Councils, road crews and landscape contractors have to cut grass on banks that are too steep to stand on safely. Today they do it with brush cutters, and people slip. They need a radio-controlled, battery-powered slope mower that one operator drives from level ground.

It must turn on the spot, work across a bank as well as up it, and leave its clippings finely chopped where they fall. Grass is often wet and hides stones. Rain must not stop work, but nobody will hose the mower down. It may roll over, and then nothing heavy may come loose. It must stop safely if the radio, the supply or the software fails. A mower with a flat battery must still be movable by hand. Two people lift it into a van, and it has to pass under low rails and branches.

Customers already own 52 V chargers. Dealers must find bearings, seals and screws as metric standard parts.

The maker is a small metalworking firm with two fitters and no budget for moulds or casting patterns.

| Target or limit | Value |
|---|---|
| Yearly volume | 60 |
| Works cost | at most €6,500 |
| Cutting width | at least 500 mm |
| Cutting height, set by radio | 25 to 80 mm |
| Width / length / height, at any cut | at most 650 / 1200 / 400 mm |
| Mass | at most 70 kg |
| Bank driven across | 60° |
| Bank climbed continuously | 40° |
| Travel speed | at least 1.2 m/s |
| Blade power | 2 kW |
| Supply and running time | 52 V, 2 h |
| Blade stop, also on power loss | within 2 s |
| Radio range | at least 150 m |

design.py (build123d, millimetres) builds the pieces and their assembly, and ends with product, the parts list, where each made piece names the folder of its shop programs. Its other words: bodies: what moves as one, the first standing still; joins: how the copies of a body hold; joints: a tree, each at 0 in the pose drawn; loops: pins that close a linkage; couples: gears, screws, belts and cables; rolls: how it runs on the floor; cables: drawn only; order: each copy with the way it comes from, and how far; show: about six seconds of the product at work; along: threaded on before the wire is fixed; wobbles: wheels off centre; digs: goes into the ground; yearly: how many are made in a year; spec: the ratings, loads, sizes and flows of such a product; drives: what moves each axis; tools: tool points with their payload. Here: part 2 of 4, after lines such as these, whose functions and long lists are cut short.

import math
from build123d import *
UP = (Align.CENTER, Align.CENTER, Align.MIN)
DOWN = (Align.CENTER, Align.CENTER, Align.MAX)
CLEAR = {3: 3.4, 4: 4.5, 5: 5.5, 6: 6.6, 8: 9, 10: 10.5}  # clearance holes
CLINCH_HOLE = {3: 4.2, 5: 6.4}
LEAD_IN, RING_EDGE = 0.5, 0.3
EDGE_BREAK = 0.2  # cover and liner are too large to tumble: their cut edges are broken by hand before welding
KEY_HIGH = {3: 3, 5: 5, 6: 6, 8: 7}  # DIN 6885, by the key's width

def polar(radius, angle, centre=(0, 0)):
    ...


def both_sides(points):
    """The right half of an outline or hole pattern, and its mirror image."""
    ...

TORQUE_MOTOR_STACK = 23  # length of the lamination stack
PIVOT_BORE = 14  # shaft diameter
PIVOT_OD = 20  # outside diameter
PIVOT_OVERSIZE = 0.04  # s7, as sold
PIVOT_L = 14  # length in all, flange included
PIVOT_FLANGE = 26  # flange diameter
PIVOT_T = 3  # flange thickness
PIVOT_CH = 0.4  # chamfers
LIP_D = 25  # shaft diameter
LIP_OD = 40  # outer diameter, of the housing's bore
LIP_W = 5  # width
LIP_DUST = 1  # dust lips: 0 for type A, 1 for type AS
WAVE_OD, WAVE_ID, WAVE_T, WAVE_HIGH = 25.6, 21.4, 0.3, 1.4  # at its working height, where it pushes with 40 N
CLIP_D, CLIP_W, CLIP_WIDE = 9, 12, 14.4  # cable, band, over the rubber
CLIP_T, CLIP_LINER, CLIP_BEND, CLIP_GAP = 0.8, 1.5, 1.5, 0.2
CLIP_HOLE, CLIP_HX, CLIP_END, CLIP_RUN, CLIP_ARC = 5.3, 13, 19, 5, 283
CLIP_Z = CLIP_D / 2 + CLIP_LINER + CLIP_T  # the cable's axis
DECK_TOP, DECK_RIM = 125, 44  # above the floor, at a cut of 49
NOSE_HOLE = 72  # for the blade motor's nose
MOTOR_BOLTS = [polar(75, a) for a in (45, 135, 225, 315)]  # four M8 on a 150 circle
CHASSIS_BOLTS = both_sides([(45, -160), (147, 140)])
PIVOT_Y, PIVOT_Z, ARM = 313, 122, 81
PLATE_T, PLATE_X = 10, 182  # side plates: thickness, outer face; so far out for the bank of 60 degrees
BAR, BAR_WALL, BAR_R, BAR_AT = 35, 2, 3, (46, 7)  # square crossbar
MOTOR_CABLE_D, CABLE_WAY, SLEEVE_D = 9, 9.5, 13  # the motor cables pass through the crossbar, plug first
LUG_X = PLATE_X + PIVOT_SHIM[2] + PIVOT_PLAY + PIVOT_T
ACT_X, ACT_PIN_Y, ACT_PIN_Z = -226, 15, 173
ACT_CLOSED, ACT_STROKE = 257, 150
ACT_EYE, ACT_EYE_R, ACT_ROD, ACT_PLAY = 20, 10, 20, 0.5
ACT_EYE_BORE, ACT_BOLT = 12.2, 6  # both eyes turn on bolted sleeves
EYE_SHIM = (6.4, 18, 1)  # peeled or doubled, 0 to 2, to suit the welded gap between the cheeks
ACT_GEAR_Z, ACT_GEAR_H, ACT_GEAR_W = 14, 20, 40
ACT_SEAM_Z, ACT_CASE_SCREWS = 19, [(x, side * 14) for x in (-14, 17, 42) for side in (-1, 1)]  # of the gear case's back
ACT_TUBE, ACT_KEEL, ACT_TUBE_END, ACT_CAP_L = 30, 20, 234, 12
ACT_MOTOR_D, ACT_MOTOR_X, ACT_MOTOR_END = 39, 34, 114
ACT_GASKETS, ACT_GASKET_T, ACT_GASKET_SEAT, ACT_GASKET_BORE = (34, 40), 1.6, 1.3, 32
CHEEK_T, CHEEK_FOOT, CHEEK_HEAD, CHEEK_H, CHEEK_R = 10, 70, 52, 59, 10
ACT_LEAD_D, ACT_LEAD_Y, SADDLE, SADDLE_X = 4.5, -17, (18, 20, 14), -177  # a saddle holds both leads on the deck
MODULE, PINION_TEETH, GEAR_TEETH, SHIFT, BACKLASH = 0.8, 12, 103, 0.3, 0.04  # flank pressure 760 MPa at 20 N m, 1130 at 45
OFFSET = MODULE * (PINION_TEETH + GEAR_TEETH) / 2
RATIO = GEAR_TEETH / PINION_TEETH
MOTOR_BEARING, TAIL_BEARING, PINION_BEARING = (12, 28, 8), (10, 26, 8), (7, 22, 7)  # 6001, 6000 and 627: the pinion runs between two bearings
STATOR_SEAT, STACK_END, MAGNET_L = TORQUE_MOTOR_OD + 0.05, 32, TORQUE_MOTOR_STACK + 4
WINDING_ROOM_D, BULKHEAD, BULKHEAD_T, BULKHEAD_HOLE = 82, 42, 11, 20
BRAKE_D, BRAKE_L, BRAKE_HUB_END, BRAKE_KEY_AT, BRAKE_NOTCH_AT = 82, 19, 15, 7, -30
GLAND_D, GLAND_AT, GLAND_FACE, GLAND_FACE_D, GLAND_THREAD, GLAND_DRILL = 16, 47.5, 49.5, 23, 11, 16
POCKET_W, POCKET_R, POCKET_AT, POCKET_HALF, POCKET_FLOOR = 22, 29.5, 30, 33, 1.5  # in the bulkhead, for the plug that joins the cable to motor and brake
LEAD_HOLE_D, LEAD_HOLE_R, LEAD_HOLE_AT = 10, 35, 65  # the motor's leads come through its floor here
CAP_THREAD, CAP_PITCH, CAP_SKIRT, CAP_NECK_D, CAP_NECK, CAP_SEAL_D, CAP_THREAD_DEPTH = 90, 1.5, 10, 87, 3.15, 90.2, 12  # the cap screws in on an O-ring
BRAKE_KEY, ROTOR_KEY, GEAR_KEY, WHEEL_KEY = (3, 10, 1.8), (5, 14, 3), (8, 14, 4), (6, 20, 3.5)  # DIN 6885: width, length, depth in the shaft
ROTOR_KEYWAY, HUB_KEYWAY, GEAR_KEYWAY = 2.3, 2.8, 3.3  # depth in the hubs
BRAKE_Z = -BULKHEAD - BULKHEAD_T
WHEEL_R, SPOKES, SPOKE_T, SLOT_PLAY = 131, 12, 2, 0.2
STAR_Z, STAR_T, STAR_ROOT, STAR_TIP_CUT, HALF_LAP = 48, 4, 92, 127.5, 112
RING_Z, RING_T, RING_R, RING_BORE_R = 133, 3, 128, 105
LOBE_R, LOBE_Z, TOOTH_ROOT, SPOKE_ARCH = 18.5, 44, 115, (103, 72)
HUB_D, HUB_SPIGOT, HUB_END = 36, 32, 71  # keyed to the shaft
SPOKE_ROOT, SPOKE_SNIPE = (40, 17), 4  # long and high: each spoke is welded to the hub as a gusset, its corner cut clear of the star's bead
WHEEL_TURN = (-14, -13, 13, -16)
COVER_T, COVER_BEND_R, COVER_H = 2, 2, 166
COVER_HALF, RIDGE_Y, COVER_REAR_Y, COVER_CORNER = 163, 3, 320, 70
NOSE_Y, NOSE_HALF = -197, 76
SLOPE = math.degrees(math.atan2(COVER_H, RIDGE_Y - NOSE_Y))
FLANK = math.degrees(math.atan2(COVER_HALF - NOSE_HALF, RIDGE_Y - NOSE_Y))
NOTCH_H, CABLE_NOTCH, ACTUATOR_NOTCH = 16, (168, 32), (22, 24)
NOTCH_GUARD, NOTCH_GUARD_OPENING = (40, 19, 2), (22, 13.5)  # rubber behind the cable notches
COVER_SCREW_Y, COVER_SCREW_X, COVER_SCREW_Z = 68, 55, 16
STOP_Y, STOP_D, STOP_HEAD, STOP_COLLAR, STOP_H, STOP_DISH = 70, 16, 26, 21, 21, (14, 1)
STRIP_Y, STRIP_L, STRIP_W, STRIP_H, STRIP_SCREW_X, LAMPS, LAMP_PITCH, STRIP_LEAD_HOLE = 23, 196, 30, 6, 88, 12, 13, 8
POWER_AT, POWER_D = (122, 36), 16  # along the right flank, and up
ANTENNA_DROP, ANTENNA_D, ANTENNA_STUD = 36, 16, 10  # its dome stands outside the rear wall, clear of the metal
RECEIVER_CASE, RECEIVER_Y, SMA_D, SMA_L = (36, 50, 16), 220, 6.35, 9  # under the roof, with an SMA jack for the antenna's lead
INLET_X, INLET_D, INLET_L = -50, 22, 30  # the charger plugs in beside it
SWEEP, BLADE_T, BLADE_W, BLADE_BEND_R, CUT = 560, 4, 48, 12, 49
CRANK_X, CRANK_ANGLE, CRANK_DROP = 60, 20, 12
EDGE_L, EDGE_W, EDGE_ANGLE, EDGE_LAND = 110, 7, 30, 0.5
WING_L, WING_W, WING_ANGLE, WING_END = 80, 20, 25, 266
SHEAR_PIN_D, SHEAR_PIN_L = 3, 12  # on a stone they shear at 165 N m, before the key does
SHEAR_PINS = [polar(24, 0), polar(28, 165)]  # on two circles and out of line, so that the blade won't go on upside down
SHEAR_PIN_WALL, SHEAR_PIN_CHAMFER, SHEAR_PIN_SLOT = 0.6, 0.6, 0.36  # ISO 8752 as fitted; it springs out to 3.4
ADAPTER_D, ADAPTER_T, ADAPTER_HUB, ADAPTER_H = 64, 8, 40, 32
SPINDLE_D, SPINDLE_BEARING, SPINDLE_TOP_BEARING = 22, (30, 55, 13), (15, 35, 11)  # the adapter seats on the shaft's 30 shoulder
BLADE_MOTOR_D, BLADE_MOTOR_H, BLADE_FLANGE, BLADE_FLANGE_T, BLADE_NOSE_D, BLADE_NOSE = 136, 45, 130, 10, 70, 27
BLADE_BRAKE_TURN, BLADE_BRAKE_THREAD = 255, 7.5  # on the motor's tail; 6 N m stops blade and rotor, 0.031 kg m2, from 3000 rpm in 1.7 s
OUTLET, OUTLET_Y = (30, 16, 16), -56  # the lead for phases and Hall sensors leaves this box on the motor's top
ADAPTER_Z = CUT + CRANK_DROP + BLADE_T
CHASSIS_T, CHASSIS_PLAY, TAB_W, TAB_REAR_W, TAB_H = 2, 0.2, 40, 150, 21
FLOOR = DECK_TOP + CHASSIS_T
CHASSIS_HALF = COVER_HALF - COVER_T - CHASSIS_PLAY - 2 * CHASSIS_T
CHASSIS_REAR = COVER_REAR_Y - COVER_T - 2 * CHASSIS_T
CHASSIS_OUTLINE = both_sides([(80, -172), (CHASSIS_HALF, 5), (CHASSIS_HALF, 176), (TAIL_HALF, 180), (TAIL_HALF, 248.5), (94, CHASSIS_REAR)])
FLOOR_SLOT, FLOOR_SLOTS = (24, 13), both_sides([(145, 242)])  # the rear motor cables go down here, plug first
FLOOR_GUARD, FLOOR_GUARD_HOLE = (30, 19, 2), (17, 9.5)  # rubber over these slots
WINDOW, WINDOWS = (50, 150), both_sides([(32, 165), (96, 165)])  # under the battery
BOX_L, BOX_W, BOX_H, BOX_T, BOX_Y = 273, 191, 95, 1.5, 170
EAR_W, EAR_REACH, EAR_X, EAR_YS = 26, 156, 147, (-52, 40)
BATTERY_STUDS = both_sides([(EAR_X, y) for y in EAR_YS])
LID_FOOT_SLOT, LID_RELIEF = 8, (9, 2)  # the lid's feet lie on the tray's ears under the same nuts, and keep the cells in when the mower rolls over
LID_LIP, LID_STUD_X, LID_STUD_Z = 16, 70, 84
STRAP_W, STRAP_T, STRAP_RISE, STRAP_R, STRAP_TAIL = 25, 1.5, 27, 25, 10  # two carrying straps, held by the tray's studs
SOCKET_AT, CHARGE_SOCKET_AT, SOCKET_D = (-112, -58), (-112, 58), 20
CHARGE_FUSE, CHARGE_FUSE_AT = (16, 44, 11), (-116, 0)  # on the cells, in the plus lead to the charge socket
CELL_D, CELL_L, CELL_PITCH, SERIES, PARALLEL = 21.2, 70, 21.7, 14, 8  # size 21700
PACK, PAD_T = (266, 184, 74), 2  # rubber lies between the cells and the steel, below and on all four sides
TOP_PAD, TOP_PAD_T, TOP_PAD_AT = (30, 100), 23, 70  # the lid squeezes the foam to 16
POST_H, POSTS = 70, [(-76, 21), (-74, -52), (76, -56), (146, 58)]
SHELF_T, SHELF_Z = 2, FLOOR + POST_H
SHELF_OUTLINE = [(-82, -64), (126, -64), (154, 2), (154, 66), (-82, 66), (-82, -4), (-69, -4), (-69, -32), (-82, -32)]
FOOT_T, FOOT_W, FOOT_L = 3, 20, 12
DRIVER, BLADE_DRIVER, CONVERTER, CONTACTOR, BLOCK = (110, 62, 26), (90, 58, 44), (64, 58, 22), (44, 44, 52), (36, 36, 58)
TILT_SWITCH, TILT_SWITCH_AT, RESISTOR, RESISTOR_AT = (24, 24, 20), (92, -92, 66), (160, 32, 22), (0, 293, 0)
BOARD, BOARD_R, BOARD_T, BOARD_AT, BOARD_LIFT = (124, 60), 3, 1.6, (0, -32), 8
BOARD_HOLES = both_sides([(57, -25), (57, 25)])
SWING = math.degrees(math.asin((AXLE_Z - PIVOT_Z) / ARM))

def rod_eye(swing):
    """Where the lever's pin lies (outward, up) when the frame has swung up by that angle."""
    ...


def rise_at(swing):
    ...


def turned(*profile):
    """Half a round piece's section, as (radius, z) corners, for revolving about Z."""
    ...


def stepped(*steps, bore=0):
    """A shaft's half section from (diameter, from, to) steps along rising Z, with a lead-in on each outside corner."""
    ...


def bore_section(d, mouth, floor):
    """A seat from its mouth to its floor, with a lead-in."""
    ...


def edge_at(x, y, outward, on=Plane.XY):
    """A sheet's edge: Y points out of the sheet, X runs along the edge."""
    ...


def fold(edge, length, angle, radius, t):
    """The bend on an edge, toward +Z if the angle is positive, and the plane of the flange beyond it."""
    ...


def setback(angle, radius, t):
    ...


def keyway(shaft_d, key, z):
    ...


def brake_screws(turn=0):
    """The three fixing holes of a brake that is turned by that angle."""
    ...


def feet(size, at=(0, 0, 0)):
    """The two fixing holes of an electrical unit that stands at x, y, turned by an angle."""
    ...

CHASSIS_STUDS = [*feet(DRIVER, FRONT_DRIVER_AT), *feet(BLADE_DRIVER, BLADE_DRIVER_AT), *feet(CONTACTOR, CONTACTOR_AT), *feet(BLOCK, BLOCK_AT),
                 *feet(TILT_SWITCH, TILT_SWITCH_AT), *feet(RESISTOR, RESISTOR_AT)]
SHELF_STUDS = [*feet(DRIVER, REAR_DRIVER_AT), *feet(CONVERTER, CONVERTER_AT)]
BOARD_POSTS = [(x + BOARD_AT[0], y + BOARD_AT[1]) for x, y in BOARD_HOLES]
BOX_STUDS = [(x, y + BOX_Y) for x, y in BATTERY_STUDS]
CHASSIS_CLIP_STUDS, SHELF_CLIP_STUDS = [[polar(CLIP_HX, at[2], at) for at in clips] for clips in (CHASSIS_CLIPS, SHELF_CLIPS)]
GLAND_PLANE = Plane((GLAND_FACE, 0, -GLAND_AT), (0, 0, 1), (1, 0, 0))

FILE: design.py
def make_spoke():
    """X is the radius, Y runs along the axle: a lobe inside the star, three teeth outside it, the last a stud over the ring."""
    face, stud = STAR_Z + STAR_T, RING_R + SLOT_PLAY / 2
    teeth = [(TOOTH_ROOT if k % 2 else WHEEL_R, face + k * (RING_Z - face) / 4) for k in range(5)]
    with BuildPart() as spoke:
        with BuildSketch():
            Polygon((HUB_D / 2, face), (HALF_LAP, face), (HALF_LAP, LOBE_Z), (WHEEL_R, LOBE_Z), *teeth, (WHEEL_R, RING_Z + RING_T), (stud, RING_Z + RING_T), (stud, RING_Z), (HUB_D / 2, RING_Z), align=None)
            with Locations((WHEEL_R - LOBE_R, LOBE_Z)):
                Circle(LOBE_R)
            with Locations((HALF_LAP, face)):
                Rectangle(HALF_LAP, STAR_T + SLOT_PLAY, align=(Align.MAX, Align.MAX), mode=Mode.SUBTRACT)
            with Locations((0, RING_Z)):
                Ellipse(*SPOKE_ARCH, mode=Mode.SUBTRACT)
            with Locations((HUB_D / 2, face)):
                Rectangle(*SPOKE_ROOT, align=Align.MIN)
                RegularPolygon(SPOKE_SNIPE, 4, mode=Mode.SUBTRACT)
        extrude(amount=SPOKE_T)
    return spoke.part


def make_wheel_ring():
    with BuildPart() as ring:
        with BuildSketch():
            Circle(RING_R)
            Circle(RING_BORE_R, mode=Mode.SUBTRACT)
        extrude(amount=RING_T)
    return ring.part


# ---------------------------------------------------------------- cover
def cover_fold(edge, length, angle):
    return fold(edge, length, angle, COVER_BEND_R, COVER_T)


def cover_setback(angle):
    return setback(angle, COVER_BEND_R, COVER_T)


def cut_edges(sheet):
    """The square edges round a cover sheet's outline, on both of its sides."""
    def square(edge):
        normals = [face.normal_at(edge @ 0.5) for face in sheet.faces() if edge in face.edges()]
        return abs(normals[0].dot(normals[-1])) < 0.01

    return [edge for edge in sheet.edges() if edge.length > 3 * COVER_T and not edge.is_closed and square(edge)]


REAR_HALF = COVER_HALF - COVER_CORNER - 1.5  # the rear wall ends at the corner walls' inner edges
SIDE_H = COVER_H - COVER_T


def make_cover_top(deburred=True):
    """Roof, sloping front and rear wall; the roof's underside lies on z = 0."""
    front, rear = RIDGE_Y + cover_setback(SLOPE), COVER_REAR_Y - cover_setback(90)
    slope_l = (COVER_H - COVER_T * math.cos(math.radians(SLOPE))) / math.sin(math.radians(SLOPE)) - cover_setback(SLOPE)
    wall_l = COVER_H - cover_setback(90)
    with BuildPart() as top:
        with BuildSketch():
            Polygon(*both_sides([(COVER_HALF, front), (COVER_HALF, COVER_REAR_Y - COVER_CORNER), (COVER_HALF - COVER_CORNER + cover_setback(90), rear)]), align=None)
            for d, places in ((STOP_D + 0.2, [(0, STOP_Y)]), (STRIP_LEAD_HOLE, [(0, STRIP_Y)]), (CLEAR[4], both_sides([(STRIP_SCREW_X, STRIP_Y)]))):
                with Locations(*places):
                    Circle(d / 2, mode=Mode.SUBTRACT)
        extrude(amount=COVER_T)
        bend, slope = cover_fold(edge_at(0, front, -90), 2 * COVER_HALF, -SLOPE)
        add(bend)
        with BuildSketch(slope):
            Polygon(*both_sides([(COVER_HALF, 0), (NOSE_HALF + 1, slope_l)]), align=None)
        extrude(amount=COVER_T)
        bend, wall = cover_fold(edge_at(0, rear, 90), 2 * REAR_HALF, -90)
        add(bend)
        with BuildSketch(wall):
            Rectangle(2 * REAR_HALF, wall_l, align=(Align.CENTER, Align.MIN))
            with Locations(*both_sides([(COVER_SCREW_X, wall_l - COVER_SCREW_Z)])):
                Circle(CLEAR[6] / 2, mode=Mode.SUBTRACT)
            for x, d in ((0, ANTENNA_D), (INLET_X, INLET_D)):
                with Locations((x, ANTENNA_DROP - cover_setback(90))):
                    Circle(d / 2 + 0.1, mode=Mode.SUBTRACT)
        extrude(amount=COVER_T)
        if deburred:
            chamfer(cut_edges(top.part), EDGE_BREAK)
    return top.part


def cover_side(right, deburred):
    """Side wall, front flank and rear corner; X runs rearward, Y up, the outside lies on z = 0."""
    front, rear = RIDGE_Y + cover_setback(FLANK), COVER_REAR_Y - COVER_CORNER - cover_setback(45)
    fall = math.cos(math.radians(FLANK)) * math.tan(math.radians(SLOPE))  # of the flank's top edge, under the sloping front
    flank_h = COVER_H - COVER_T / math.cos(math.radians(SLOPE)) - fall * cover_setback(FLANK)
    corner_l = COVER_CORNER * math.sqrt(2) - cover_setback(45)
    with BuildPart() as side:
        with BuildSketch():
            Polygon((front, 0), (rear, 0), (rear, SIDE_H), (front + 1.5, SIDE_H), (front, flank_h), align=None)
            with Locations((COVER_SCREW_Y, COVER_SCREW_Z)):
                Circle(CLEAR[6] / 2, mode=Mode.SUBTRACT)
        extrude(amount=COVER_T)
        bend, flank = cover_fold(edge_at(front, flank_h / 2, 180), flank_h, FLANK)
        add(bend)
        with BuildSketch(edge_at(-flank_h / 2, 0, 90, flank)):
            Polygon((0, 0), (flank_h, 0), (COVER_T, (flank_h - COVER_T) / fall), (0, (flank_h - COVER_T) / fall), align=None)
            for along, width in [CABLE_NOTCH] if right else [CABLE_NOTCH, ACTUATOR_NOTCH]:
                with Locations((0, along)):
                    RectangleRounded(2 * NOTCH_H, width, 5, mode=Mode.SUBTRACT)
            if right:
                with Locations(POWER_AT[::-1]):
                    Circle(POWER_D / 2 + 0.1, mode=Mode.SUBTRACT)
        extrude(amount=COVER_T)
        bend, corner = cover_fold(edge_at(rear, SIDE_H / 2, 0), SIDE_H, 45)
        add(bend)
        with BuildSketch(edge_at(-SIDE_H / 2, 0, 90, corner)):
            Rectangle(SIDE_H, corner_l, align=Align.MIN)
        extrude(amount=COVER_T)
        if deburred:
            chamfer(cut_edges(side.part), EDGE_BREAK)
        if right:
            mirror(about=Plane.YZ, mode=Mode.REPLACE)
    return side.part


def make_left_cover_side(deburred=True):
    return cover_side(False, deburred)


def make_right_cover_side(deburred=True):
    return cover_side(True, deburred)


def make_notch_guard():
    """Open at the foot, so that the cover lifts off its cables."""
    with BuildPart() as guard:
        with BuildSketch() as outline:
            Rectangle(*NOTCH_GUARD[:2], align=(Align.CENTER, Align.MIN))
            fillet(outline.vertices().group_by(Axis.Y)[-1], 6)
            RectangleRounded(NOTCH_GUARD_OPENING[0], 2 * NOTCH_GUARD_OPENING[1], 4, mode=Mode.SUBTRACT)
        extrude(amount=NOTCH_GUARD[2])
    return guard.part


def make_stop_button():
    with BuildPart() as button:
        revolve(turned((0, -30), (7, -30), (7, -10), (STOP_D / 2, -10), (STOP_D / 2, 0), (STOP_COLLAR / 2, 0), (STOP_COLLAR / 2, 11), (STOP_HEAD / 2, 13), (STOP_HEAD / 2, STOP_H), (0, STOP_H)), Axis.Z)
        fillet(button.edges().group_by(Axis.Z)[-1], 4)
        revolve(turned((0, STOP_H), (STOP_DISH[0] / 2, STOP_H), (STOP_DISH[0] / 2 - 2, STOP_H - STOP_DISH[1]), (0, STOP_H - STOP_DISH[1])), Axis.Z, mode=Mode.SUBTRACT)
    return button.part


def make_power_button():
    with BuildPart() as button:
        revolve(turned((0, -24), (7, -24), (7, -10), (POWER_D / 2, -10), (POWER_D / 2, 0), (11, 0), (11, 13), (0, 13)), Axis.Z)
        fillet(button.edges().group_by(Axis.Z)[-1], 2)
    return button.part


def make_antenna():
    with BuildPart() as antenna:
        revolve(turned((0, -ANTENNA_STUD), (ANTENNA_D / 2, -ANTENNA_STUD), (ANTENNA_D / 2, 0), (17, 0), (16, 14), (0, 14)), Axis.Z)
        fillet(antenna.edges().group_by(Axis.Z)[-1], 6)
    return antenna.part


SMA_JACK = Plane((0, RECEIVER_CASE[1] / 2, -RECEIVER_CASE[2] / 2), (1, 0, 0), (0, 1, 0))


def make_receiver():
    """It hangs from z = 0; the jack points to the rear."""
    with BuildPart() as receiver:
        with BuildSketch():
            RectangleRounded(*RECEIVER_CASE[:2], 3)
        extrude(amount=-RECEIVER_CASE[2])
        with Locations(SMA_JACK):
            Cylinder(SMA_D / 2, SMA_L, align=UP)
    return receiver.part


def make_charge_inlet():
    """With its cap on."""
    with BuildPart() as inlet:
        revolve(turned((0, -INLET_L), (10, -INLET_L), (10, -10), (INLET_D / 2, -10), (INLET_D / 2, 0), (15, 0), (15, 3), (13, 3), (13, 12), (0, 12)), Axis.Z)
        fillet(inlet.edges().group_by(Axis.Z)[-1], 2)
    return inlet.part


def make_lamp_strip():
    with BuildPart() as strip:
        with BuildSketch():
            SlotOverall(STRIP_L, STRIP_W)
        extrude(amount=STRIP_H)
        fillet(strip.edges().group_by(Axis.Z)[-1], 2.5)
        with Locations(*both_sides([(STRIP_SCREW_X, 0)])):
            Hole(CLEAR[4] / 2)
            with Locations((0, 0, STRIP_H)):
                Cylinder(4.2, 2, align=DOWN, mode=Mode.SUBTRACT)
    return strip.part


def make_lamp_lens():
    with BuildPart() as lens:
        with BuildSketch():
            RectangleRounded(LAMPS * LAMP_PITCH + 6, STRIP_W - 9, 5)
        extrude(amount=2.5)
        fillet(lens.edges().group_by(Axis.Z)[-1], 1.5)
        with Locations((0, 0, 2.5)):
            with GridLocations(LAMP_PITCH, 0, LAMPS, 1):
                Cone(4.5, 2, 1.8, align=UP)
    return lens.part


# ---------------------------------------------------------------- height actuator
def make_actuator_case():
    top = ACT_GEAR_Z + ACT_GEAR_H
    with BuildPart() as case:
        with BuildSketch(Plane.XY.offset(ACT_GEAR_Z)):
            with Locations((ACT_MOTOR_X / 2, 0)):
                SlotCenterToCenter(ACT_MOTOR_X, ACT_GEAR_W)
            RectangleRounded(2 * ACT_KEEL, ACT_GEAR_W, 6)
        extrude(amount=ACT_GEAR_H)
        fillet(case.edges().group_by(Axis.Z)[0], 2)
        with BuildSketch(Plane.XY.offset(ACT_SEAM_Z)):
            back = add(Pos(0, 0, -top) * case.faces().sort_by(Axis.Z)[-1])
            add(offset(back, -0.5, mode=Mode.PRIVATE), mode=Mode.SUBTRACT)
        extrude(amount=0.6, mode=Mode.SUBTRACT)
        with Locations(*[(*at, ACT_GEAR_Z) for at in ACT_CASE_SCREWS]):
            Cylinder(3.2, 3, align=UP, mode=Mode.SUBTRACT)
            with Locations((0, 0, 3)):
                Cylinder(2.6, 2.2, align=DOWN)  # sunk screw heads
        with BuildSketch(Plane.XZ):
            Circle(ACT_EYE_R)
            Rectangle(2 * ACT_EYE_R, ACT_GEAR_Z, align=(Align.CENTER, Align.MIN))
            Circle(ACT_EYE_BORE / 2, mode=Mode.SUBTRACT)
        extrude(amount=ACT_EYE / 2, both=True)
        for grow, start, end in ((0, top, ACT_TUBE_END), (1, top, top + ACT_CAP_L), (1, ACT_TUBE_END - ACT_CAP_L, ACT_TUBE_END)):
            with BuildSketch(Plane.XY.offset(start)):
                Circle(ACT_TUBE / 2 - 1 + grow)
                with Locations((-ACT_KEEL / 2 + 1.5, 0)):
                    RectangleRounded(ACT_KEEL - 1 + 2 * grow, ACT_TUBE - 4 + 2 * grow, 4)  # channel for the limit switches
            extrude(amount=end - start)
        for z, length in ((100, 10), (190, 26)):
            with Locations((-ACT_KEEL + 1, 0, z)):
                Box(5, 12, length)  # position sensors
        with Locations((0, 0, top)):
            Cylinder(ACT_ROD / 2 + 0.1, ACT_TUBE_END, align=UP, mode=Mode.SUBTRACT)
    return case.part


def make_actuator_motor():
    r, foot = ACT_MOTOR_D / 2 - 1, ACT_GEAR_Z + ACT_GEAR_H
    with BuildPart() as motor:
        revolve(turned((0, foot), (r, foot), (r, ACT_MOTOR_END - 1), (r - 1, ACT_MOTOR_END), (6, ACT_MOTOR_END), (5, ACT_MOTOR_END + 2.5), (0, ACT_MOTOR_END + 2.5)), Axis.Z)
        for z in ACT_GASKETS:
            revolve(turned((ACT_GASKET_BORE / 2, z), (r, z), (r, z + ACT_GASKET_SEAT), (ACT_GASKET_BORE / 2, z + ACT_GASKET_SEAT)), Axis.Z, mode=Mode.SUBTRACT)
    return motor.part


def make_actuator_gasket():
    with BuildPart() as gasket:
        with BuildSketch():
            Circle(ACT_MOTOR_D / 2 - 0.4)
            Circle(ACT_GASKET_BORE / 2, mode=Mode.SUBTRACT)
        extrude(amount=ACT_GASKET_T)
    return gasket.part


def make_actuator_rod():
    """The eye is the origin."""
    with BuildPart() as rod:
        revolve(turned(*stepped((ACT_ROD, ACT_GEAR_Z + ACT_GEAR_H + 2 - ACT_CLOSED, 11))), Axis.Z)
        Cylinder(ACT_EYE_BORE / 2, ACT_ROD + 2, rotation=(90, 0, 0), mode=Mode.SUBTRACT)
    return rod.part


def make_lead_saddle():
    """The leads run along X, at the height of the clip inside the cover."""
    with BuildPart() as saddle:
        Box(*SADDLE, align=UP)
        fillet(saddle.edges().filter_by(Axis.X).group_by(Axis.Z)[-1], 3)
        with BuildSketch(Plane.YZ):
            with Locations((0, CHASSIS_T + CLIP_Z)):
                SlotCenterToCenter(ACT_LEAD_D, ACT_LEAD_D + 0.5)
        extrude(amount=SADDLE[0], both=True, mode=Mode.SUBTRACT)
    return saddle.part


# ---------------------------------------------------------------- blade drive
CRANK_L = (CRANK_DROP - (2 * BLADE_BEND_R + BLADE_T) * (1 - math.cos(math.radians(CRANK_ANGLE)))) / math.sin(math.radians(CRANK_ANGLE))
EDGE_Y = BLADE_W / 2 + EDGE_W
BLADE_TIP = round(math.sqrt((SWEEP / 2) ** 2 - EDGE_Y**2))


def blade_arm(bevel):
    """Half the blade. It turns clockwise seen from above, so that its drag tightens the bolt."""
    with BuildPart() as arm:
        Box(CRANK_X, BLADE_W, BLADE_T, align=(Align.MIN, Align.CENTER, Align.MIN))
        bend, crank = fold(edge_at(CRANK_X, 0, 0), BLADE_W, -CRANK_ANGLE, BLADE_BEND_R, BLADE_T)
        add(bend)
        with BuildSketch(crank):
            Rectangle(BLADE_W, CRANK_L, align=(Align.CENTER, Align.MIN))
        extrude(amount=BLADE_T)
        bend, outer = fold(edge_at(0, CRANK_L, 90, crank), BLADE_W, CRANK_ANGLE, BLADE_BEND_R, BLADE_T)
        add(bend)
        low, start, heel = Plane.XY.offset(-CRANK_DROP), outer.origin.X, BLADE_TIP - EDGE_L
        with BuildSketch(low):
            Polygon((start, -BLADE_W / 2), (heel - 2 * EDGE_W, -BLADE_W / 2), (heel, -EDGE_Y), (BLADE_TIP, -EDGE_Y), (BLADE_TIP, BLADE_W / 2), (start, BLADE_W / 2), align=None)
        extrude(amount=BLADE_T)
        bend, wing = fold(edge_at(WING_END - WING_L / 2, BLADE_W / 2, 90, low), WING_L, WING_ANGLE, BLADE_BEND_R, BLADE_T)
        add(bend)
        with BuildSketch(wing):
            Rectangle(WING_L, WING_W, align=(Align.CENTER, Align.MIN))
        extrude(amount=BLADE_T)
        if bevel:
            land, rise = EDGE_LAND - CRANK_DROP, EDGE_W * math.tan(math.radians(EDGE_ANGLE))
            with BuildSketch(Plane.YZ.offset(start)):
                Polygon((-EDGE_Y, land), (-BLADE_W / 2, land + rise), (-EDGE_Y, land + rise), align=None)
            extrude(amount=SWEEP / 2, mode=Mode.SUBTRACT)
    return arm.part


def make_blade(bevel=True):
    arm = blade_arm(bevel)
    with BuildPart() as blade:
        with PolarLocations(0, 2):
            add(arm)
        Hole(CLEAR[10] / 2 - 0.1)
        with Locations(*SHEAR_PINS):
            Hole(SHEAR_PIN_D / 2 + 0.3)
    return blade.part


ADAPTER_STEPS = [(ADAPTER_D, 0, ADAPTER_T), (ADAPTER_HUB, ADAPTER_T, ADAPTER_H)]


def make_blade_adapter():
    with BuildPart() as adapter:
        revolve(turned(*stepped(*ADAPTER_STEPS)), Axis.Z)
        revolve(bore_section(SPINDLE_D, ADAPTER_H, 0), Axis.Z, mode=Mode.SUBTRACT)
        with BuildSketch():
            Rectangle(SPINDLE_D / 2 + HUB_KEYWAY, WHEEL_KEY[0], align=(Align.MIN, Align.CENTER))
            with Locations(*SHEAR_PINS):
                Circle(SHEAR_PIN_D / 2)
        extrude(amount=ADAPTER_H, mode=Mode.SUBTRACT)
    return adapter.part


SPINDLE_SHOULDER = ADAPTER_Z + ADAPTER_H - FLOOR
SPINDLE_END = ADAPTER_Z + 1 - FLOOR
SPINDLE_KEY_Z = SPINDLE_SHOULDER - ADAPTER_H / 2
SPINDLE_BEARING_Z, SPINDLE_TOP_BEARING_Z = 3 - BLADE_NOSE, BLADE_MOTOR_H - 3 - SPINDLE_TOP_BEARING[2]
BLADE_STATOR_Z, BLADE_STATOR_H, BLADE_STATOR_BORE = 11, 28, 92
BLADE_LID_R, BLADE_LID_T = 40.5, 9  # the top is thick under the brake, and reaches into the rotor


def make_blade_motor_case():
    """The flange's face is z = 0. The case is closed: its 200 W go through the flange into chassis and deck, which the blade's air sweeps."""
    r, shaft, seat, top_seat = BLADE_MOTOR_D / 2, SPINDLE_BEARING[0] / 2 + 0.5, SPINDLE_BEARING[1] / 2, SPINDLE_TOP_BEARING[1] / 2
    tail, lid = TAIL_BEARING[0] / 2 + 0.5, BLADE_MOTOR_H - BLADE_LID_T
    with BuildPart() as case:
        with BuildSketch():
            RectangleRounded(BLADE_FLANGE, BLADE_FLANGE, 12)
        extrude(amount=BLADE_FLANGE_T)
        revolve(turned((0, -BLADE_NOSE), (BLADE_NOSE_D / 2 - 2, -BLADE_NOSE), (BLADE_NOSE_D / 2, 2 - BLADE_NOSE), (BLADE_NOSE_D / 2, 1), (r - 4, 1), (r - 4, BLADE_FLANGE_T), (r, BLADE_FLANGE_T), (r, BLADE_MOTOR_H - 2), (r - 2, BLADE_MOTOR_H), (0, BLADE_MOTOR_H)), Axis.Z)
        revolve(turned((0, -BLADE_NOSE), (shaft, -BLADE_NOSE), (shaft, SPINDLE_BEARING_Z), (seat, SPINDLE_BEARING_Z), (seat, 6), (r - 8, 6), (r - 8, BLADE_STATOR_Z), (r - 4, BLADE_STATOR_Z), (r - 4, BLADE_MOTOR_H - 4),
                       (BLADE_LID_R, BLADE_MOTOR_H - 4), (BLADE_LID_R, lid), (top_seat + 4, lid), (top_seat + 4, SPINDLE_TOP_BEARING_Z), (top_seat, SPINDLE_TOP_BEARING_Z), (top_seat, BLADE_MOTOR_H - 3),
                       (tail, BLADE_MOTOR_H - 3), (tail, BLADE_MOTOR_H), (0, BLADE_MOTOR_H)), Axis.Z, mode=Mode.SUBTRACT)
        with Locations(*MOTOR_BOLTS):
            Cylinder(4, BLADE_FLANGE_T, align=UP, mode=Mode.SUBTRACT)  # M8
        with Locations(Plane.XY.offset(BLADE_MOTOR_H)):
            with Locations(*brake_screws(BLADE_BRAKE_TURN)):
                Hole(2, BLADE_BRAKE_THREAD)  # M4
            with Locations((0, OUTLET_Y)):
                Box(*OUTLET, align=UP)
    return case.part


def make_blade_motor_stator():
    with BuildPart() as stator:
        with BuildSketch(Plane.XY.offset(BLADE_STATOR_Z)):
            Circle(BLADE_MOTOR_D / 2 - 4)
            Circle(BLADE_STATOR_BORE / 2, mode=Mode.SUBTRACT)
            with PolarLocations(BLADE_STATOR_BORE / 2, 12):
                Rectangle(22, 3, mode=Mode.SUBTRACT)  # between the coils
        extrude(amount=BLADE_STATOR_H)
    return stator.part


def make_blade_motor_rotor():
    top, web = BLADE_STATOR_Z + BLADE_STATOR_H, SPINDLE_TOP_BEARING_Z - 3
    with BuildPart() as rotor:
        revolve(turned(*stepped((SPINDLE_D - 0.03, SPINDLE_END, SPINDLE_SHOULDER), (SPINDLE_BEARING[0] - 0.04, SPINDLE_SHOULDER, SPINDLE_BEARING_Z + SPINDLE_BEARING[2] + 0.1), (SPINDLE_BEARING[0] + 5, SPINDLE_BEARING_Z + SPINDLE_BEARING[2] + 0.1, BLADE_STATOR_Z),
                                (BLADE_STATOR_BORE - 1.6, BLADE_STATOR_Z, web), (20, web, SPINDLE_TOP_BEARING_Z - 0.1), (SPINDLE_TOP_BEARING[0] - 0.04, SPINDLE_TOP_BEARING_Z - 0.1, BLADE_MOTOR_H - 4),
                                (TAIL_BEARING[0] - 0.02, BLADE_MOTOR_H - 4, BLADE_MOTOR_H + BRAKE_HUB_END))), Axis.Z)
        with BuildSketch(Plane.XY.offset(BLADE_STATOR_Z + 1)):
            Circle(BLADE_STATOR_BORE / 2 - 0.8)
            Circle(BLADE_LID_R + 1, mode=Mode.SUBTRACT)
        extrude(amount=top - BLADE_STATOR_Z - 1)
        with PolarLocations(27, 6):
            Hole(9)
        for d, key, z in ((SPINDLE_D, WHEEL_KEY, SPINDLE_KEY_Z), (TAIL_BEARING[0], BRAKE_KEY, BLADE_MOTOR_H + BRAKE_KEY_AT)):
            extrude(keyway(d, key, z), amount=key[0], mode=Mode.SUBTRACT)
        with Locations((0, 0, SPINDLE_END)):
            Cylinder(5, 28, align=UP, mode=Mode.SUBTRACT)  # M10
    return rotor.part


# ---------------------------------------------------------------- chassis, battery and electrics
def make_chassis():
    tabs = [(edge_at(side * CHASSIS_HALF, COVER_SCREW_Y, 90 - side * 90), TAB_W, [0]) for side in (-1, 1)]
    tabs.append((edge_at(0, CHASSIS_REAR, 90), TAB_REAR_W, [-COVER_SCREW_X, COVER_SCREW_X]))
    with BuildPart() as chassis:
        with BuildSketch():
            Polygon(*CHASSIS_OUTLINE, align=None)
            for d, places in ((NOSE_HOLE - 1.6, [(0, 0)]), (CLEAR[8], MOTOR_BOLTS), (CLEAR[6], CHASSIS_BOLTS), (4, CHASSIS_STUDS), (5, POSTS + CHASSIS_CLIP_STUDS), (6, BOX_STUDS)):
                with Locations(*places):
                    Circle(d / 2, mode=Mode.SUBTRACT)
            with Locations(*FLOOR_SLOTS):
                SlotOverall(*FLOOR_SLOT, rotation=90, mode=Mode.SUBTRACT)
            with Locations(*WINDOWS):
                RectangleRounded(*WINDOW, 10, mode=Mode.SUBTRACT)
        extrude(amount=CHASSIS_T)
        for edge, width, nuts in tabs:
            bend, tab = fold(edge, width, 90, CHASSIS_T, CHASSIS_T)
            add(bend)
            with BuildSketch(tab) as outline:
                Rectangle(width, TAB_H, align=(Align.CENTER, Align.MIN))
                fillet(outline.vertices().group_by(Axis.Y)[-1], 5)
                with Locations(*[(x, COVER_SCREW_Z - 2 * CHASSIS_T) for x in nuts]):
                    Circle(CLINCH_HOLE[5] / 2, mode=Mode.SUBTRACT)
            extrude(amount=CHASSIS_T)
    return chassis.part


def make_floor_guard():
    with BuildPart() as guard:
        with BuildSketch():
            SlotOverall(*FLOOR_GUARD[:2], rotation=90)
            SlotOverall(*FLOOR_GUARD_HOLE, rotation=90, mode=Mode.SUBTRACT)
        extrude(amount=FLOOR_GUARD[2])
    return guard.part


def make_shelf():
    with BuildPart() as shelf:
        with BuildSketch() as outline:
            Polygon(*SHELF_OUTLINE, align=None)
            fillet(outline.vertices(), 4)
            for d, places in ((CLEAR[5], POSTS), (4, SHELF_STUDS), (5, SHELF_CLIP_STUDS), (CLINCH_HOLE[3], BOARD_POSTS)):
                with Locations(*places):
                    Circle(d / 2, mode=Mode.SUBTRACT)
        extrude(amount=SHELF_T)
    return shelf.part


def make_battery_tray():
    half = BOX_W / 2 - 2 * BOX_T
    with BuildPart() as tray:
        with BuildSketch():
            Rectangle(BOX_L, 2 * half)
            for x, y in BATTERY_STUDS:
                with Locations((math.copysign(EAR_REACH - EAR_W / 2, x), y)):
                    RectangleRounded(EAR_W, EAR_W, 4)
            with Locations(*BATTERY_STUDS):
                Circle(CLEAR[6] / 2, mode=Mode.SUBTRACT)
        extrude(amount=BOX_T)
        for side in (-1, 1):
            bend, wall = fold(edge_at(0, side * half, side * 90), BOX_L, 90, BOX_T, BOX_T)
            add(bend)
            with BuildSketch(wall):
                Rectangle(BOX_L, BOX_H - 4 * BOX_T - 0.2, align=(Align.CENTER, Align.MIN))
                with Locations(*both_sides([(LID_STUD_X, LID_STUD_Z - 2 * BOX_T)])):
                    Circle(2, mode=Mode.SUBTRACT)
            extrude(amount=BOX_T)
    return tray.part

def make_battery_lid():
    """The top's underside lies on z = 0."""
    half_l, half_w = BOX_L / 2 - 2 * BOX_T, BOX_W / 2 - BOX_T
    wall_h, foot_from = BOX_H - 3 * BOX_T, BOX_L / 2 + BOX_T
    with BuildPart() as lid:
        with BuildSketch():
            Rectangle(2 * half_l, 2 * half_w)
            with Locations(SOCKET_AT, CHARGE_SOCKET_AT):
                Circle(SOCKET_D / 2 + 0.2, mode=Mode.SUBTRACT)
        extrude(amount=BOX_T)
        for side in (-1, 1):
            bend, lip = fold(edge_at(0, side * half_w, side * 90), 2 * half_l - 2, -90, BOX_T, BOX_T)
            add(bend)
            with BuildSketch(lip):
                Rectangle(2 * half_l - 2, LID_LIP, align=(Align.CENTER, Align.MIN))
                with Locations(*both_sides([(LID_STUD_X, LID_LIP)])):
                    SlotCenterToCenter(2 * (LID_LIP - (BOX_H - 2 * BOX_T - LID_STUD_Z)), CLEAR[4], rotation=90, mode=Mode.SUBTRACT)
            extrude(amount=BOX_T)
            bend, wall = fold(edge_at(side * half_l, 0, 90 - side * 90), 2 * half_w - 2.4, -90, BOX_T, BOX_T)
            add(bend)
            with BuildSketch(wall):
                Rectangle(2 * half_w - 2.4, wall_h, align=(Align.CENTER, Align.MIN))
                with Locations(*[(-side * y, wall_h) for y in EAR_YS]):
                    Rectangle(EAR_W + LID_RELIEF[1], 4 * BOX_T, mode=Mode.SUBTRACT)
                    with GridLocations(EAR_W + LID_RELIEF[1], 0, 2, 1):
                        SlotOverall(*LID_RELIEF, rotation=90, mode=Mode.SUBTRACT)
            extrude(amount=BOX_T)
            for y in EAR_YS:
                bend, foot = fold(edge_at(-side * y, wall_h - 2 * BOX_T, 90, wall), EAR_W, 90, BOX_T, BOX_T)
                add(bend)
                with BuildSketch(foot) as outline:
                    Rectangle(EAR_W, EAR_REACH - foot_from, align=(Align.CENTER, Align.MIN))
                    fillet(outline.vertices().group_by(Axis.Y)[-1], 4)
                    with Locations((0, EAR_X - foot_from)):
                        SlotOverall(LID_FOOT_SLOT, CLEAR[6], rotation=90, mode=Mode.SUBTRACT)
                extrude(amount=BOX_T)
    return lid.part


def make_cell_pack():
    holder = 8
    cells = [((i - (SERIES - 1) / 2) * CELL_PITCH * math.cos(math.radians(30)), (j - (PARALLEL - 1) / 2 + (0.25 if i % 2 else -0.25)) * CELL_PITCH) for i in range(SERIES) for j in range(PARALLEL)]
    with BuildPart() as pack:
        with BuildSketch(Plane.XY, Plane.XY.offset(PACK[2] - holder)):
            RectangleRounded(PACK[0], PACK[1], 2)
        extrude(amount=holder)
        with BuildSketch(Plane.XY.offset((PACK[2] - CELL_L) / 2)):
            with Locations(*cells):
                Circle(CELL_D / 2 - 0.1)
        extrude(amount=CELL_L)
    return pack.part


def make_management_board():
    with BuildPart() as board:
        Box(96, 150, 9, align=UP)
        with Locations((0, 0, 9)):
            with GridLocations(12, 0, 7, 1):
                Box(4, 150, 4, mode=Mode.SUBTRACT)
    return board.part


def make_charge_fuse():
    """In its covered holder; the leads leave at the ends."""
    with BuildPart() as fuse:
        with BuildSketch():
            RectangleRounded(*CHARGE_FUSE[:2], 3)
        extrude(amount=CHARGE_FUSE[2])
    return fuse.part


def rubber_pad(length, width):
    with BuildPart() as pad:
        with BuildSketch():
            RectangleRounded(length, width, 4)
        extrude(amount=PAD_T)
    return pad.part


def make_floor_pad():
    return rubber_pad(PACK[0], PACK[1] - 2)


def make_side_pad():
    return rubber_pad(PACK[0], PACK[2])


def make_end_pad():
    return rubber_pad(PACK[1] - 2, PACK[2])


def make_carrying_strap():
    """Its eyelets lie on the Y axis."""
    half, rise = BOX_W / 2 + BOX_T, BOX_H - LID_STUD_Z + STRAP_RISE
    with BuildPart() as strap:
        with BuildSketch(Plane.YZ):
            RectangleRounded(2 * (half + STRAP_T), 2 * (rise + STRAP_T), STRAP_R + STRAP_T)
            RectangleRounded(2 * half, 2 * rise, STRAP_R, mode=Mode.SUBTRACT)
        extrude(amount=STRAP_W / 2, both=True)
        split(bisect_by=Plane.XY.offset(-STRAP_TAIL))
        Cylinder(CLEAR[4] / 2, 2 * BOX_W, rotation=(90, 0, 0), mode=Mode.SUBTRACT)
    return strap.part


def make_top_pad():
    with BuildPart() as pad:
        with BuildSketch():
            RectangleRounded(*TOP_PAD, 4)
        extrude(amount=TOP_PAD_T)
    return pad.part


BATTERY_PLUG, POWER_PLUG, SIGNAL_PLUG, PHASE_PLUG = (32, 18, 26), (18, 14, 15), (12, 8, 12), (26, 14, 15)  # wide, high, long
CHARGE_PLUG, DRIVE_PLUG, COVER_PLUG = (20, 12, 26), (15, 6, 12), (13, 7, 16)
DRIVE_SOCKET, COVER_SOCKET, SOCKET_FLOOR = (18, 9, 11), (15.6, 9, 10), 2
MOTOR_PLUG = (12, 15)  # across, long
PLUG_GRIP, SOCKET_WALL = 0.04, 2


def make_plug(size, grip=PLUG_GRIP):
    """The cable leaves at the origin, along Z; two bevels key the plug. Without its grip, this is the room in the socket."""
    with BuildPart() as plug:
        Box(size[0] + grip, size[1] + grip, size[2], align=DOWN)
        chamfer(plug.edges().filter_by(Axis.Z).group_by(Axis.Y)[-1], 2)
    return plug.part


def make_motor_plug(grip=PLUG_GRIP):
    """Round, to pass the crossbar; a flat keys it."""
    with BuildPart() as plug:
        Cylinder((MOTOR_PLUG[0] + grip) / 2, MOTOR_PLUG[1], align=DOWN)
        split(bisect_by=Plane.ZX.offset(MOTOR_PLUG[0] / 2 - 1), keep=Keep.BOTTOM)
    return plug.part


def side_socket(x, y, z, way):
    """Where a plug's cable leaves, level, in a direction given as an angle."""
    return Plane((x, y, z), (*polar(1, way + 90), 0), (*polar(1, way), 0)).location


def lid_mouth(plug):
    return side_socket(0, -31, plug[1] / 2 + SOCKET_WALL, -90)


def make_lid_socket(plug):
    with BuildPart() as socket:
        Box(plug[0] + 2 * SOCKET_WALL, 30, plug[1] + 2 * SOCKET_WALL, align=UP)
        Cylinder(SOCKET_D / 2, 7, align=DOWN)
        with Locations(lid_mouth(plug)):
            add(make_plug(plug, 0), mode=Mode.SUBTRACT)
    return socket.part


def upright_mouth(plug):
    return Pos(0, 0, SOCKET_FLOOR + plug[2])


def make_socket(size, plug):
    """It stands on z = 0, and opens toward +Z."""
    with BuildPart() as socket:
        Box(*size, align=UP)
        with Locations(upright_mouth(plug)):
            add(make_plug(plug, 0), mode=Mode.SUBTRACT)
    return socket.part


def unit_case(size, fins=0):
    """An electrical unit's case with its two feet."""
    with BuildPart() as case:
        with BuildSketch():
            RectangleRounded(size[0], size[1], 3)
        extrude(amount=size[2])
        with BuildSketch():
            RectangleRounded(size[0] + 2 * FOOT_L, FOOT_W, 3)
            with Locations(*feet(size)):
                Circle(CLEAR[4] / 2, mode=Mode.SUBTRACT)
        extrude(amount=FOOT_T)
        if fins:
            with Locations((0, 0, size[2])):
                with GridLocations(0, (size[1] - 8) / fins, 1, fins):
                    Box(size[0] / 2, 3, 10, mode=Mode.SUBTRACT)
    return case.part


PLUG_OUT = 5
MOTOR_MOUTHS, SUPPLY_MOUTHS = [[side_socket(side * (DRIVER[0] / 2 + PLUG_OUT), y, z, 90 - 90 * side) for side in (-1, 1)] for y, z in ((-20, CLIP_Z), (20, 12))]  # the supply goes in at either end
SIGNAL_MOUTH = Pos(-35, 25, DRIVER[2] + PLUG_OUT)
BLADE_MOUTHS = {size: side_socket(x, y, BLADE_DRIVER[2] + SOCKET_WALL + size[1] / 2, way) for size, x, y, way in ((POWER_PLUG, -43, -8, 180), (SIGNAL_PLUG, -41, 16, 180), (PHASE_PLUG, -5, -12, 90))}


def make_wheel_driver():
    rooms = ((make_motor_plug(0), MOTOR_MOUTHS), (make_plug(POWER_PLUG, 0), SUPPLY_MOUTHS), (make_plug(SIGNAL_PLUG, 0), [SIGNAL_MOUTH]))
    with BuildPart() as driver:
        add(unit_case(DRIVER, 8))
        for room, mouths in rooms:
            with Locations(*mouths):
                add(room, mode=Mode.SUBTRACT)
    return driver.part


def make_blade_driver():
    with BuildPart() as driver:
        add(unit_case(BLADE_DRIVER, 8))
        for size, mouth in BLADE_MOUTHS.items():
            with Locations(mouth * Pos(0, 0, -PLUG_OUT)):
                Box(size[0] + 2 * SOCKET_WALL, size[1] + 2 * SOCKET_WALL, size[2] - PLUG_OUT + SOCKET_WALL, align=DOWN)
            with Locations(mouth):
                add(make_plug(size, 0), mode=Mode.SUBTRACT)
    return driver.part


def make_converter():
    return unit_case(CONVERTER, 5)


CONTACTOR_STUD, FUSE_H = 12, 14


def make_contactor():
    with BuildPart() as contactor:
        add(unit_case((*CONTACTOR[:2], 8)))
        Cylinder(CONTACTOR[0] / 2 - 1, CONTACTOR[2], align=UP)
        with Locations((-CONTACTOR_STUD, 0, CONTACTOR[2])):
            Cylinder(4, 10, align=UP)
        with Locations((CONTACTOR_STUD, 0, CONTACTOR[2])):
            Cylinder(4, FUSE_H + 10, align=UP)
        with Locations((0, CONTACTOR[1] / 2, CONTACTOR[2] - 8)):
            Box(20, 12, 10)  # coil socket
    return contactor.part


def make_main_fuse():
    with BuildPart() as fuse:
        Box(18, 18, FUSE_H, align=UP)
        Hole(4.2)
    return fuse.part


BOOT_H, BOOT_LIFT, BOOT_GRIP = 12, 1, 0.8


def make_terminal_boot():
    """It is stretched over the nut; the cable leaves at the top."""
    with BuildPart() as boot:
        Cylinder(9.5, BOOT_H, align=UP)
        fillet(boot.edges().group_by(Axis.Z)[-1], 3)
        with BuildSketch():
            RegularPolygon((LOCK_NUT[8][0] - BOOT_GRIP) / 2, 6, major_radius=False)
        extrude(amount=BOOT_H - 3, mode=Mode.SUBTRACT)
        Hole(CABLE_WAY / 2)
    return boot.part


def make_distribution_block():
    return unit_case(BLOCK)


def make_tilt_switch():
    return unit_case(TILT_SWITCH)


def make_brake_resistor():
    return unit_case(RESISTOR, 4)


def make_control_board():
    with BuildPart() as board:
        with BuildSketch():
            RectangleRounded(*BOARD, BOARD_R)
            with Locations(*BOARD_HOLES):
                Circle(1.6, mode=Mode.SUBTRACT)
        extrude(amount=BOARD_T)
    return board.part


# ---------------------------------------------------------------- standard parts
CAP_HEAD = {3: (5.5, 3, 2.5), 4: (7, 4, 3), 5: (8.5, 5, 4), 8: (13, 8, 6)}  # ISO 4762: diameter, height, key
BUTTON_HEAD = {4: (7.6, 2.2, 2.5), 5: (9.5, 2.75, 3), 6: (10.5, 3.3, 4), 8: (14, 4.4, 5)}  # ISO 7380
HEXAGON_HEAD = {10: (16, 6.4)}  # ISO 4017: across flats, height
FLANGE_HEAD = {5: (8, 5.4, 11.8, 1)}  # DIN 6921: across flats, height, the flange's diameter and its edge
LOCK_NUT = {4: (7, 3.2, 5), 5: (8, 4.7, 6.2), 6: (10, 5.2, 7), 8: (13, 6.8, 9.2)}


def make_cap_screw(d, length):
    head, high, key = CAP_HEAD[d]
    with BuildPart() as screw:
        revolve(turned(*stepped((d, -length, 0), (head, 0, high))), Axis.Z)
        with BuildSketch(Plane.XY.offset(high)):
            RegularPolygon(key / 2, 6, major_radius=False)
        extrude(amount=-0.55 * high, mode=Mode.SUBTRACT)
    return screw.part


def make_button_screw(d, length):
    head, high, key = BUTTON_HEAD[d]
    with BuildPart() as screw:
        with BuildSketch(Plane.XZ):
            with BuildLine():
                Polyline((0.62 * key, high), (0, high), (0, -length), (0.4 * d, -length), (d / 2, 0.1 * d - length), (d / 2, 0), (head / 2, 0), (head / 2, 0.15 * high))
                RadiusArc((head / 2, 0.15 * high), (0.62 * key, high), -0.6 * head)
            make_face()
        revolve(axis=Axis.Z)
        with BuildSketch(Plane.XY.offset(high)):
            RegularPolygon(key / 2, 6, major_radius=False)
        extrude(amount=-0.6 * high, mode=Mode.SUBTRACT)
    return screw.part


def make_hexagon(flats, high, bore):
    with BuildPart() as nut:
        with BuildSketch():
            RegularPolygon(flats / 2, 6, major_radius=False)
            if bore:
                Circle(bore / 2, mode=Mode.SUBTRACT)
        extrude(amount=high)
    return nut.part


def make_lock_nut(d):
    flats, hexagon, high = LOCK_NUT[d]
    with BuildPart() as nut:
        add(make_hexagon(flats, hexagon, d))
        revolve(turned((d / 2, hexagon), (0.47 * flats, hexagon), (0.4 * flats, high), (d / 2, high)), Axis.Z)
    return nut.part


def make_hexagon_bolt(d, length):
    with BuildPart() as bolt:
        add(make_hexagon(*HEXAGON_HEAD[d], 0))
        Cylinder(d / 2, length, align=DOWN)
    return bolt.part


def make_flange_bolt(d, length):
    flats, high, flange, edge = FLANGE_HEAD[d]
    with BuildPart() as bolt:
        add(make_hexagon(flats, high, 0))
        revolve(turned((0, -length), (0.4 * d, -length), (d / 2, 0.1 * d - length), (d / 2, 0), (flange / 2, 0), (flange / 2, edge), (0, edge + flange / 4)), Axis.Z)
    return bolt.part


def make_shear_pin():
    with BuildPart() as pin:
        with Locations((0, 0, -SHEAR_PIN_L / 2)):
            Cylinder(SHEAR_PIN_D / 2, SHEAR_PIN_L)
            chamfer(pin.edges().filter_by(GeomType.CIRCLE), SHEAR_PIN_CHAMFER, 0.5 * SHEAR_PIN_WALL)
            Cylinder(SHEAR_PIN_D / 2 - SHEAR_PIN_WALL, SHEAR_PIN_L, mode=Mode.SUBTRACT)
        with Locations((0, -SHEAR_PIN_D / 2, -SHEAR_PIN_L / 2)):
            Box(SHEAR_PIN_SLOT, SHEAR_PIN_D, SHEAR_PIN_L, mode=Mode.SUBTRACT)
    return pin.part


def wave_edge(radius):
    wave = (WAVE_HIGH - WAVE_T) / 2
    return Edge.make_spline([(*polar(radius, a), wave + wave * math.cos(math.radians(3 * a))) for a in range(0, 360, 10)], periodic=True)


def make_wave_washer():
    with BuildPart() as washer:
        extrude(Face.make_surface_from_curves(wave_edge(WAVE_ID / 2), wave_edge(WAVE_OD / 2)), amount=WAVE_T, dir=(0, 0, 1))
    return washer.part


def make_clip_band():
    r, b = CLIP_Z - CLIP_T / 2, CLIP_BEND + CLIP_T / 2  # to the middle of the band: the loop, the upper leg's bend
    upper = 1.5 * CLIP_T + CLIP_GAP
    fall = math.degrees(math.asin((CLIP_Z - upper - b) / (r + b)))
    knee = polar(r + b, fall)[0]
    with BuildPart() as band:
        with BuildLine(Plane.XZ) as path:
            Line((CLIP_END, CLIP_T / 2), (0, CLIP_T / 2))
            CenterArc((0, CLIP_Z), r, -90, -270 - fall)
            CenterArc((knee, upper + b), b, 180 - fall, 90 + fall)
            Line((knee, upper), (CLIP_END, upper))
        with BuildSketch(Plane(origin=(CLIP_END, 0, CLIP_T / 2), x_dir=(0, 1, 0), z_dir=(-1, 0, 0))):
            Rectangle(CLIP_W, CLIP_T)
        sweep(path=path.line)
        with Locations((CLIP_HX, 0)):
            Cylinder(CLIP_HOLE / 2, 10, mode=Mode.SUBTRACT)
        fillet(band.edges().filter_by(Axis.Z).group_by(Axis.X)[-1], 0.4 * CLIP_W)
    return band.part


def make_clip_liner():
    with BuildPart() as liner:
        with BuildSketch(Plane.YZ) as channel:  # it grips the band's edges
            with Locations((0, (CLIP_T + CLIP_LINER - 0.8) / 2)):
                Rectangle(CLIP_WIDE, CLIP_T + CLIP_LINER + 0.8)
            with Locations((0, CLIP_T / 2)):
                Rectangle(CLIP_W + 0.1, CLIP_T + 0.1, mode=Mode.SUBTRACT)
            with Locations((0, -0.5)):
                Rectangle(CLIP_W - 4, 1.2, mode=Mode.SUBTRACT)
        extrude(amount=CLIP_RUN)
        revolve(channel.sketch, axis=Axis((0, 0, CLIP_Z), (0, 1, 0)), revolution_arc=CLIP_ARC)
        split(bisect_by=Plane.XY)  # the nut presses the lips flat on the sheet
    return liner.part


def make_ring(bore, outside, high):
    """Washers, standoffs and bearing rings."""
    with BuildPart() as ring:
        Cylinder(outside / 2, high, align=UP)
        Hole(bore / 2)
    return ring.part


def race_d(bearing):
    return bearing[0] + 0.32 * (bearing[1] - bearing[0])


def ball_track(bearing, play=0):
    r, middle = race_d(bearing) / 2, bearing[2] / 2
    half, high = bearing[2] / 5 + play, (bearing[1] - bearing[0]) / 10 + play
    return turned((r - 1, middle - half), (r + high, middle - half), (r + high, middle + half), (r - 1, middle + half))


def make_inner_ring(bearing):
    with BuildPart() as ring:
        add(make_ring(bearing[0], race_d(bearing), bearing[2]))
        chamfer(ring.edges().filter_by(GeomType.CIRCLE).group_by(SortBy.RADIUS)[0], RING_EDGE)
        revolve(ball_track(bearing), Axis.Z)
    return ring.part


def make_outer_ring(bearing):
    with BuildPart() as ring:
        add(make_ring(race_d(bearing) + 0.1, bearing[1], bearing[2]))
        chamfer(ring.edges().filter_by(GeomType.CIRCLE).group_by(SortBy.RADIUS)[-1], RING_EDGE)
        revolve(ball_track(bearing, 0.04), Axis.Z, mode=Mode.SUBTRACT)
    return ring.part


def make_pin(d, length):
    with BuildPart() as pin:
        revolve(turned(*stepped((d, 0, length))), Axis.Z)
    return pin.part


def make_key(key):
    with BuildPart() as bar:
        with BuildSketch():
            SlotOverall(key[1], key[0])
        extrude(amount=KEY_HIGH[key[0]])
    return bar.part


def make_pivot_bush():
    with BuildPart() as bush:
        with Locations((0, 0, PIVOT_T - PIVOT_L)):
            Cylinder((PIVOT_OD + PIVOT_OVERSIZE) / 2, PIVOT_L, align=(Align.CENTER, Align.CENTER, Align.MIN))
        Cylinder(PIVOT_FLANGE / 2, PIVOT_T, align=(Align.CENTER, Align.CENTER, Align.MIN))
        Cylinder(PIVOT_BORE / 2, 3 * PIVOT_L, mode=Mode.SUBTRACT)
        rims = bush.edges().filter_by(GeomType.CIRCLE).group_by(Axis.Z)
        chamfer(rims[0] + rims[-1], PIVOT_CH)
    return bush.part


def make_lip_seal():
    r, h, w = LIP_D / 2, (LIP_OD - LIP_D) / 2, LIP_W  # h is the room between shaft and housing
    ring = [(0.93, 0), (1, 0.1), (1, 0.9), (0.93, 1), (0.76, 1), (0.72, 0.95), (0.72, 0.28)]
    # the lip touches the shaft at 0.72 of the width: steep (45 deg) on the oil side, shallow (25 deg) on the air side
    lip = [(0.3, 0.28), (0.25, 0.42), (0.3, 0.56), (0.3, 0.76), (0.36, 0.8), (0.36, 0.88), (0.3, 0.95), (0.23, 0.95), (0, 0.72), (0.205, 0.28), (0.22, 0)]
    with BuildPart() as seal:
        with BuildSketch(Plane.XZ):
            with BuildLine():
                Polyline(*[(r + a * h, b * w) for a, b in ring], *[(r + a * w, b * w) for a, b in lip], close=True)
            make_face()
            with Locations((r + 0.34 * w, 0.66 * w)):
                Circle(0.07 * w)  # the garter spring, in its groove, a little to the air side of the edge
            if LIP_DUST:
                with BuildLine():
                    Polyline(*[(r + a * w, b * w) for a, b in [(0.25, 0.02), (0.25, 0.2), (0, 0.1), (0, 0.04)]], close=True)
                make_face()
        revolve(axis=Axis.Z)
    return seal.part


def make_cap_seal():
    with BuildPart() as ring:
        Torus(CAP_NECK_D / 2 + 1, 1)
    return ring.part


def make_gland():
    with BuildPart() as gland:
        add(make_hexagon(19, 3.5, 0))
        revolve(turned((0, -8), (GLAND_D / 2, -8), (GLAND_D / 2, 3.5), (9, 3.5), (9, 9), (7, 12), (0, 12)), Axis.Z)
        Hole(CABLE_WAY / 2)
    return gland.part


def make_cable_sleeve():
    with BuildPart() as bushing:
        revolve(turned(*stepped((SLEEVE_D + 0.6, -BAR - 1, 0), (SLEEVE_D + 3, 0, 2), bore=CABLE_WAY)), Axis.Z)
    return bushing.part


def make_clinch_nut():
    with BuildPart() as nut:
        revolve(turned((2.5, -0.9), (CLINCH_HOLE[5] / 2, -0.9), (CLINCH_HOLE[5] / 2, 0), (4.35, 0), (4.35, 2), (2.5, 2)), Axis.Z)
    return nut.part


# ---------------------------------------------------------------- where everything stands
ENDS, SIDES = {"front": -1, "rear": 1}, {"left": -1, "right": 1}
CORNERS = [(end, side) for end in ENDS for side in SIDES]
FLIP = Rot(180, 0, 0)


def facing(point, way):
    """Z along way, at a point."""
    return Plane(point, z_dir=way).location


def arm_way(end):
    return Vector(0, ENDS[end] * math.cos(math.radians(SWING)), math.sin(math.radians(SWING)))


def frame_place(end, x):
    """On the pivot's axis at x: X along the arm, Y up."""
    return Plane((x, ENDS[end] * PIVOT_Y, PIVOT_Z), arm_way(end), (ENDS[end], 0, 0)).location


def pivot_place(end, side):
    """On the pivot's axis at the side plate's outer face: X along the arm, Z outward."""
    return Plane((SIDES[side] * PLATE_X, ENDS[end] * PIVOT_Y, PIVOT_Z), arm_way(end), (SIDES[side], 0, 0)).location


def lug_place(end, side):
    return Plane((SIDES[side] * LUG_X, ENDS[end] * PIVOT_Y, PIVOT_Z), (0, ENDS[end], 0), (SIDES[side], 0, 0)).location


def flank_place(side, along, up=0):
    """On the outside of the cover's front flank: Y up, Z outward."""
    (x, y), (nx, ny) = polar(along + cover_setback(FLANK), -90 - FLANK, (COVER_HALF, RIDGE_Y)), polar(1, -FLANK)
    return Plane((SIDES[side] * x, y, DECK_TOP + up), (-ny, SIDES[side] * nx, 0), (SIDES[side] * nx, ny, 0)).location


def wheel_angle(drive, lean):
    top, plane = Vector(0, *polar(1, 90 + lean)), Plane(drive)
    return math.degrees(math.atan2(top.dot(plane.y_dir), top.dot(plane.x_dir)))


PIVOTS = [pivot_place(*corner) for corner in CORNERS]
DRIVES = [pivot * Pos(ARM, 0) for pivot in PIVOTS]
MOTORS = [drive * Pos(OFFSET, 0) for drive in DRIVES]
CANS = [motor * Rot(0, 0, 180) for motor in MOTORS]  # the gland faces the crossbar
SLEEVES = [can * GLAND_PLANE.location * Pos(0, 0, ARM + OFFSET - BAR_AT[0] + BAR / 2 - GLAND_FACE) for can in CANS]
STATORS = [can * Rot(0, 0, LEAD_HOLE_AT + 180) * Pos(0, 0, TORQUE_MOTOR_STACK - STACK_END) * FLIP for can in CANS]
BRAKES = [can * Rot(0, 0, POCKET_AT) * Pos(0, 0, BRAKE_Z) * FLIP for can in CANS]
DRIVE_SOCKET_AT = Rot(0, 0, POCKET_AT + 3) * Pos(POCKET_R - 0.5, DRIVE_SOCKET[2] / 2, -BULKHEAD - POCKET_FLOOR - DRIVE_SOCKET[1] / 2) * Rot(90, 0, 0)  # on the pocket's floor, open toward the gland
WHEELS = [drive * Rot(0, 0, wheel_angle(drive, lean)) for drive, lean in zip(DRIVES, WHEEL_TURN)]
ROTORS = [motor * Rot(0, 0, 180 / PINION_TEETH - RATIO * wheel_angle(drive, lean)) for motor, drive, lean in zip(MOTORS, DRIVES, WHEEL_TURN)]
SPOKE_PLACES = [wheel * Rot(0, 0, k * 360 / SPOKES) * Rot(90, 0, 0) * Pos(0, 0, -SPOKE_T / 2) for wheel in WHEELS for k in range(SPOKES)]
ACTUATORS = [Plane((ACT_X, e * ACT_PIN_Y, ACT_PIN_Z), (0, -e * math.sin(math.radians(rise_at(0))), math.cos(math.radians(rise_at(0)))),
                   (0, e * math.cos(math.radians(rise_at(0))), math.sin(math.radians(rise_at(0))))).location for e in ENDS.values()]
EYES = [(e * rod_eye(0)[0], rod_eye(0)[1]) for e in ENDS.values()]
CHEEK_X = (ACT_X - ACT_EYE / 2 - ACT_PLAY - CHEEK_T, ACT_X + ACT_EYE / 2 + ACT_PLAY + EYE_SHIM[2])
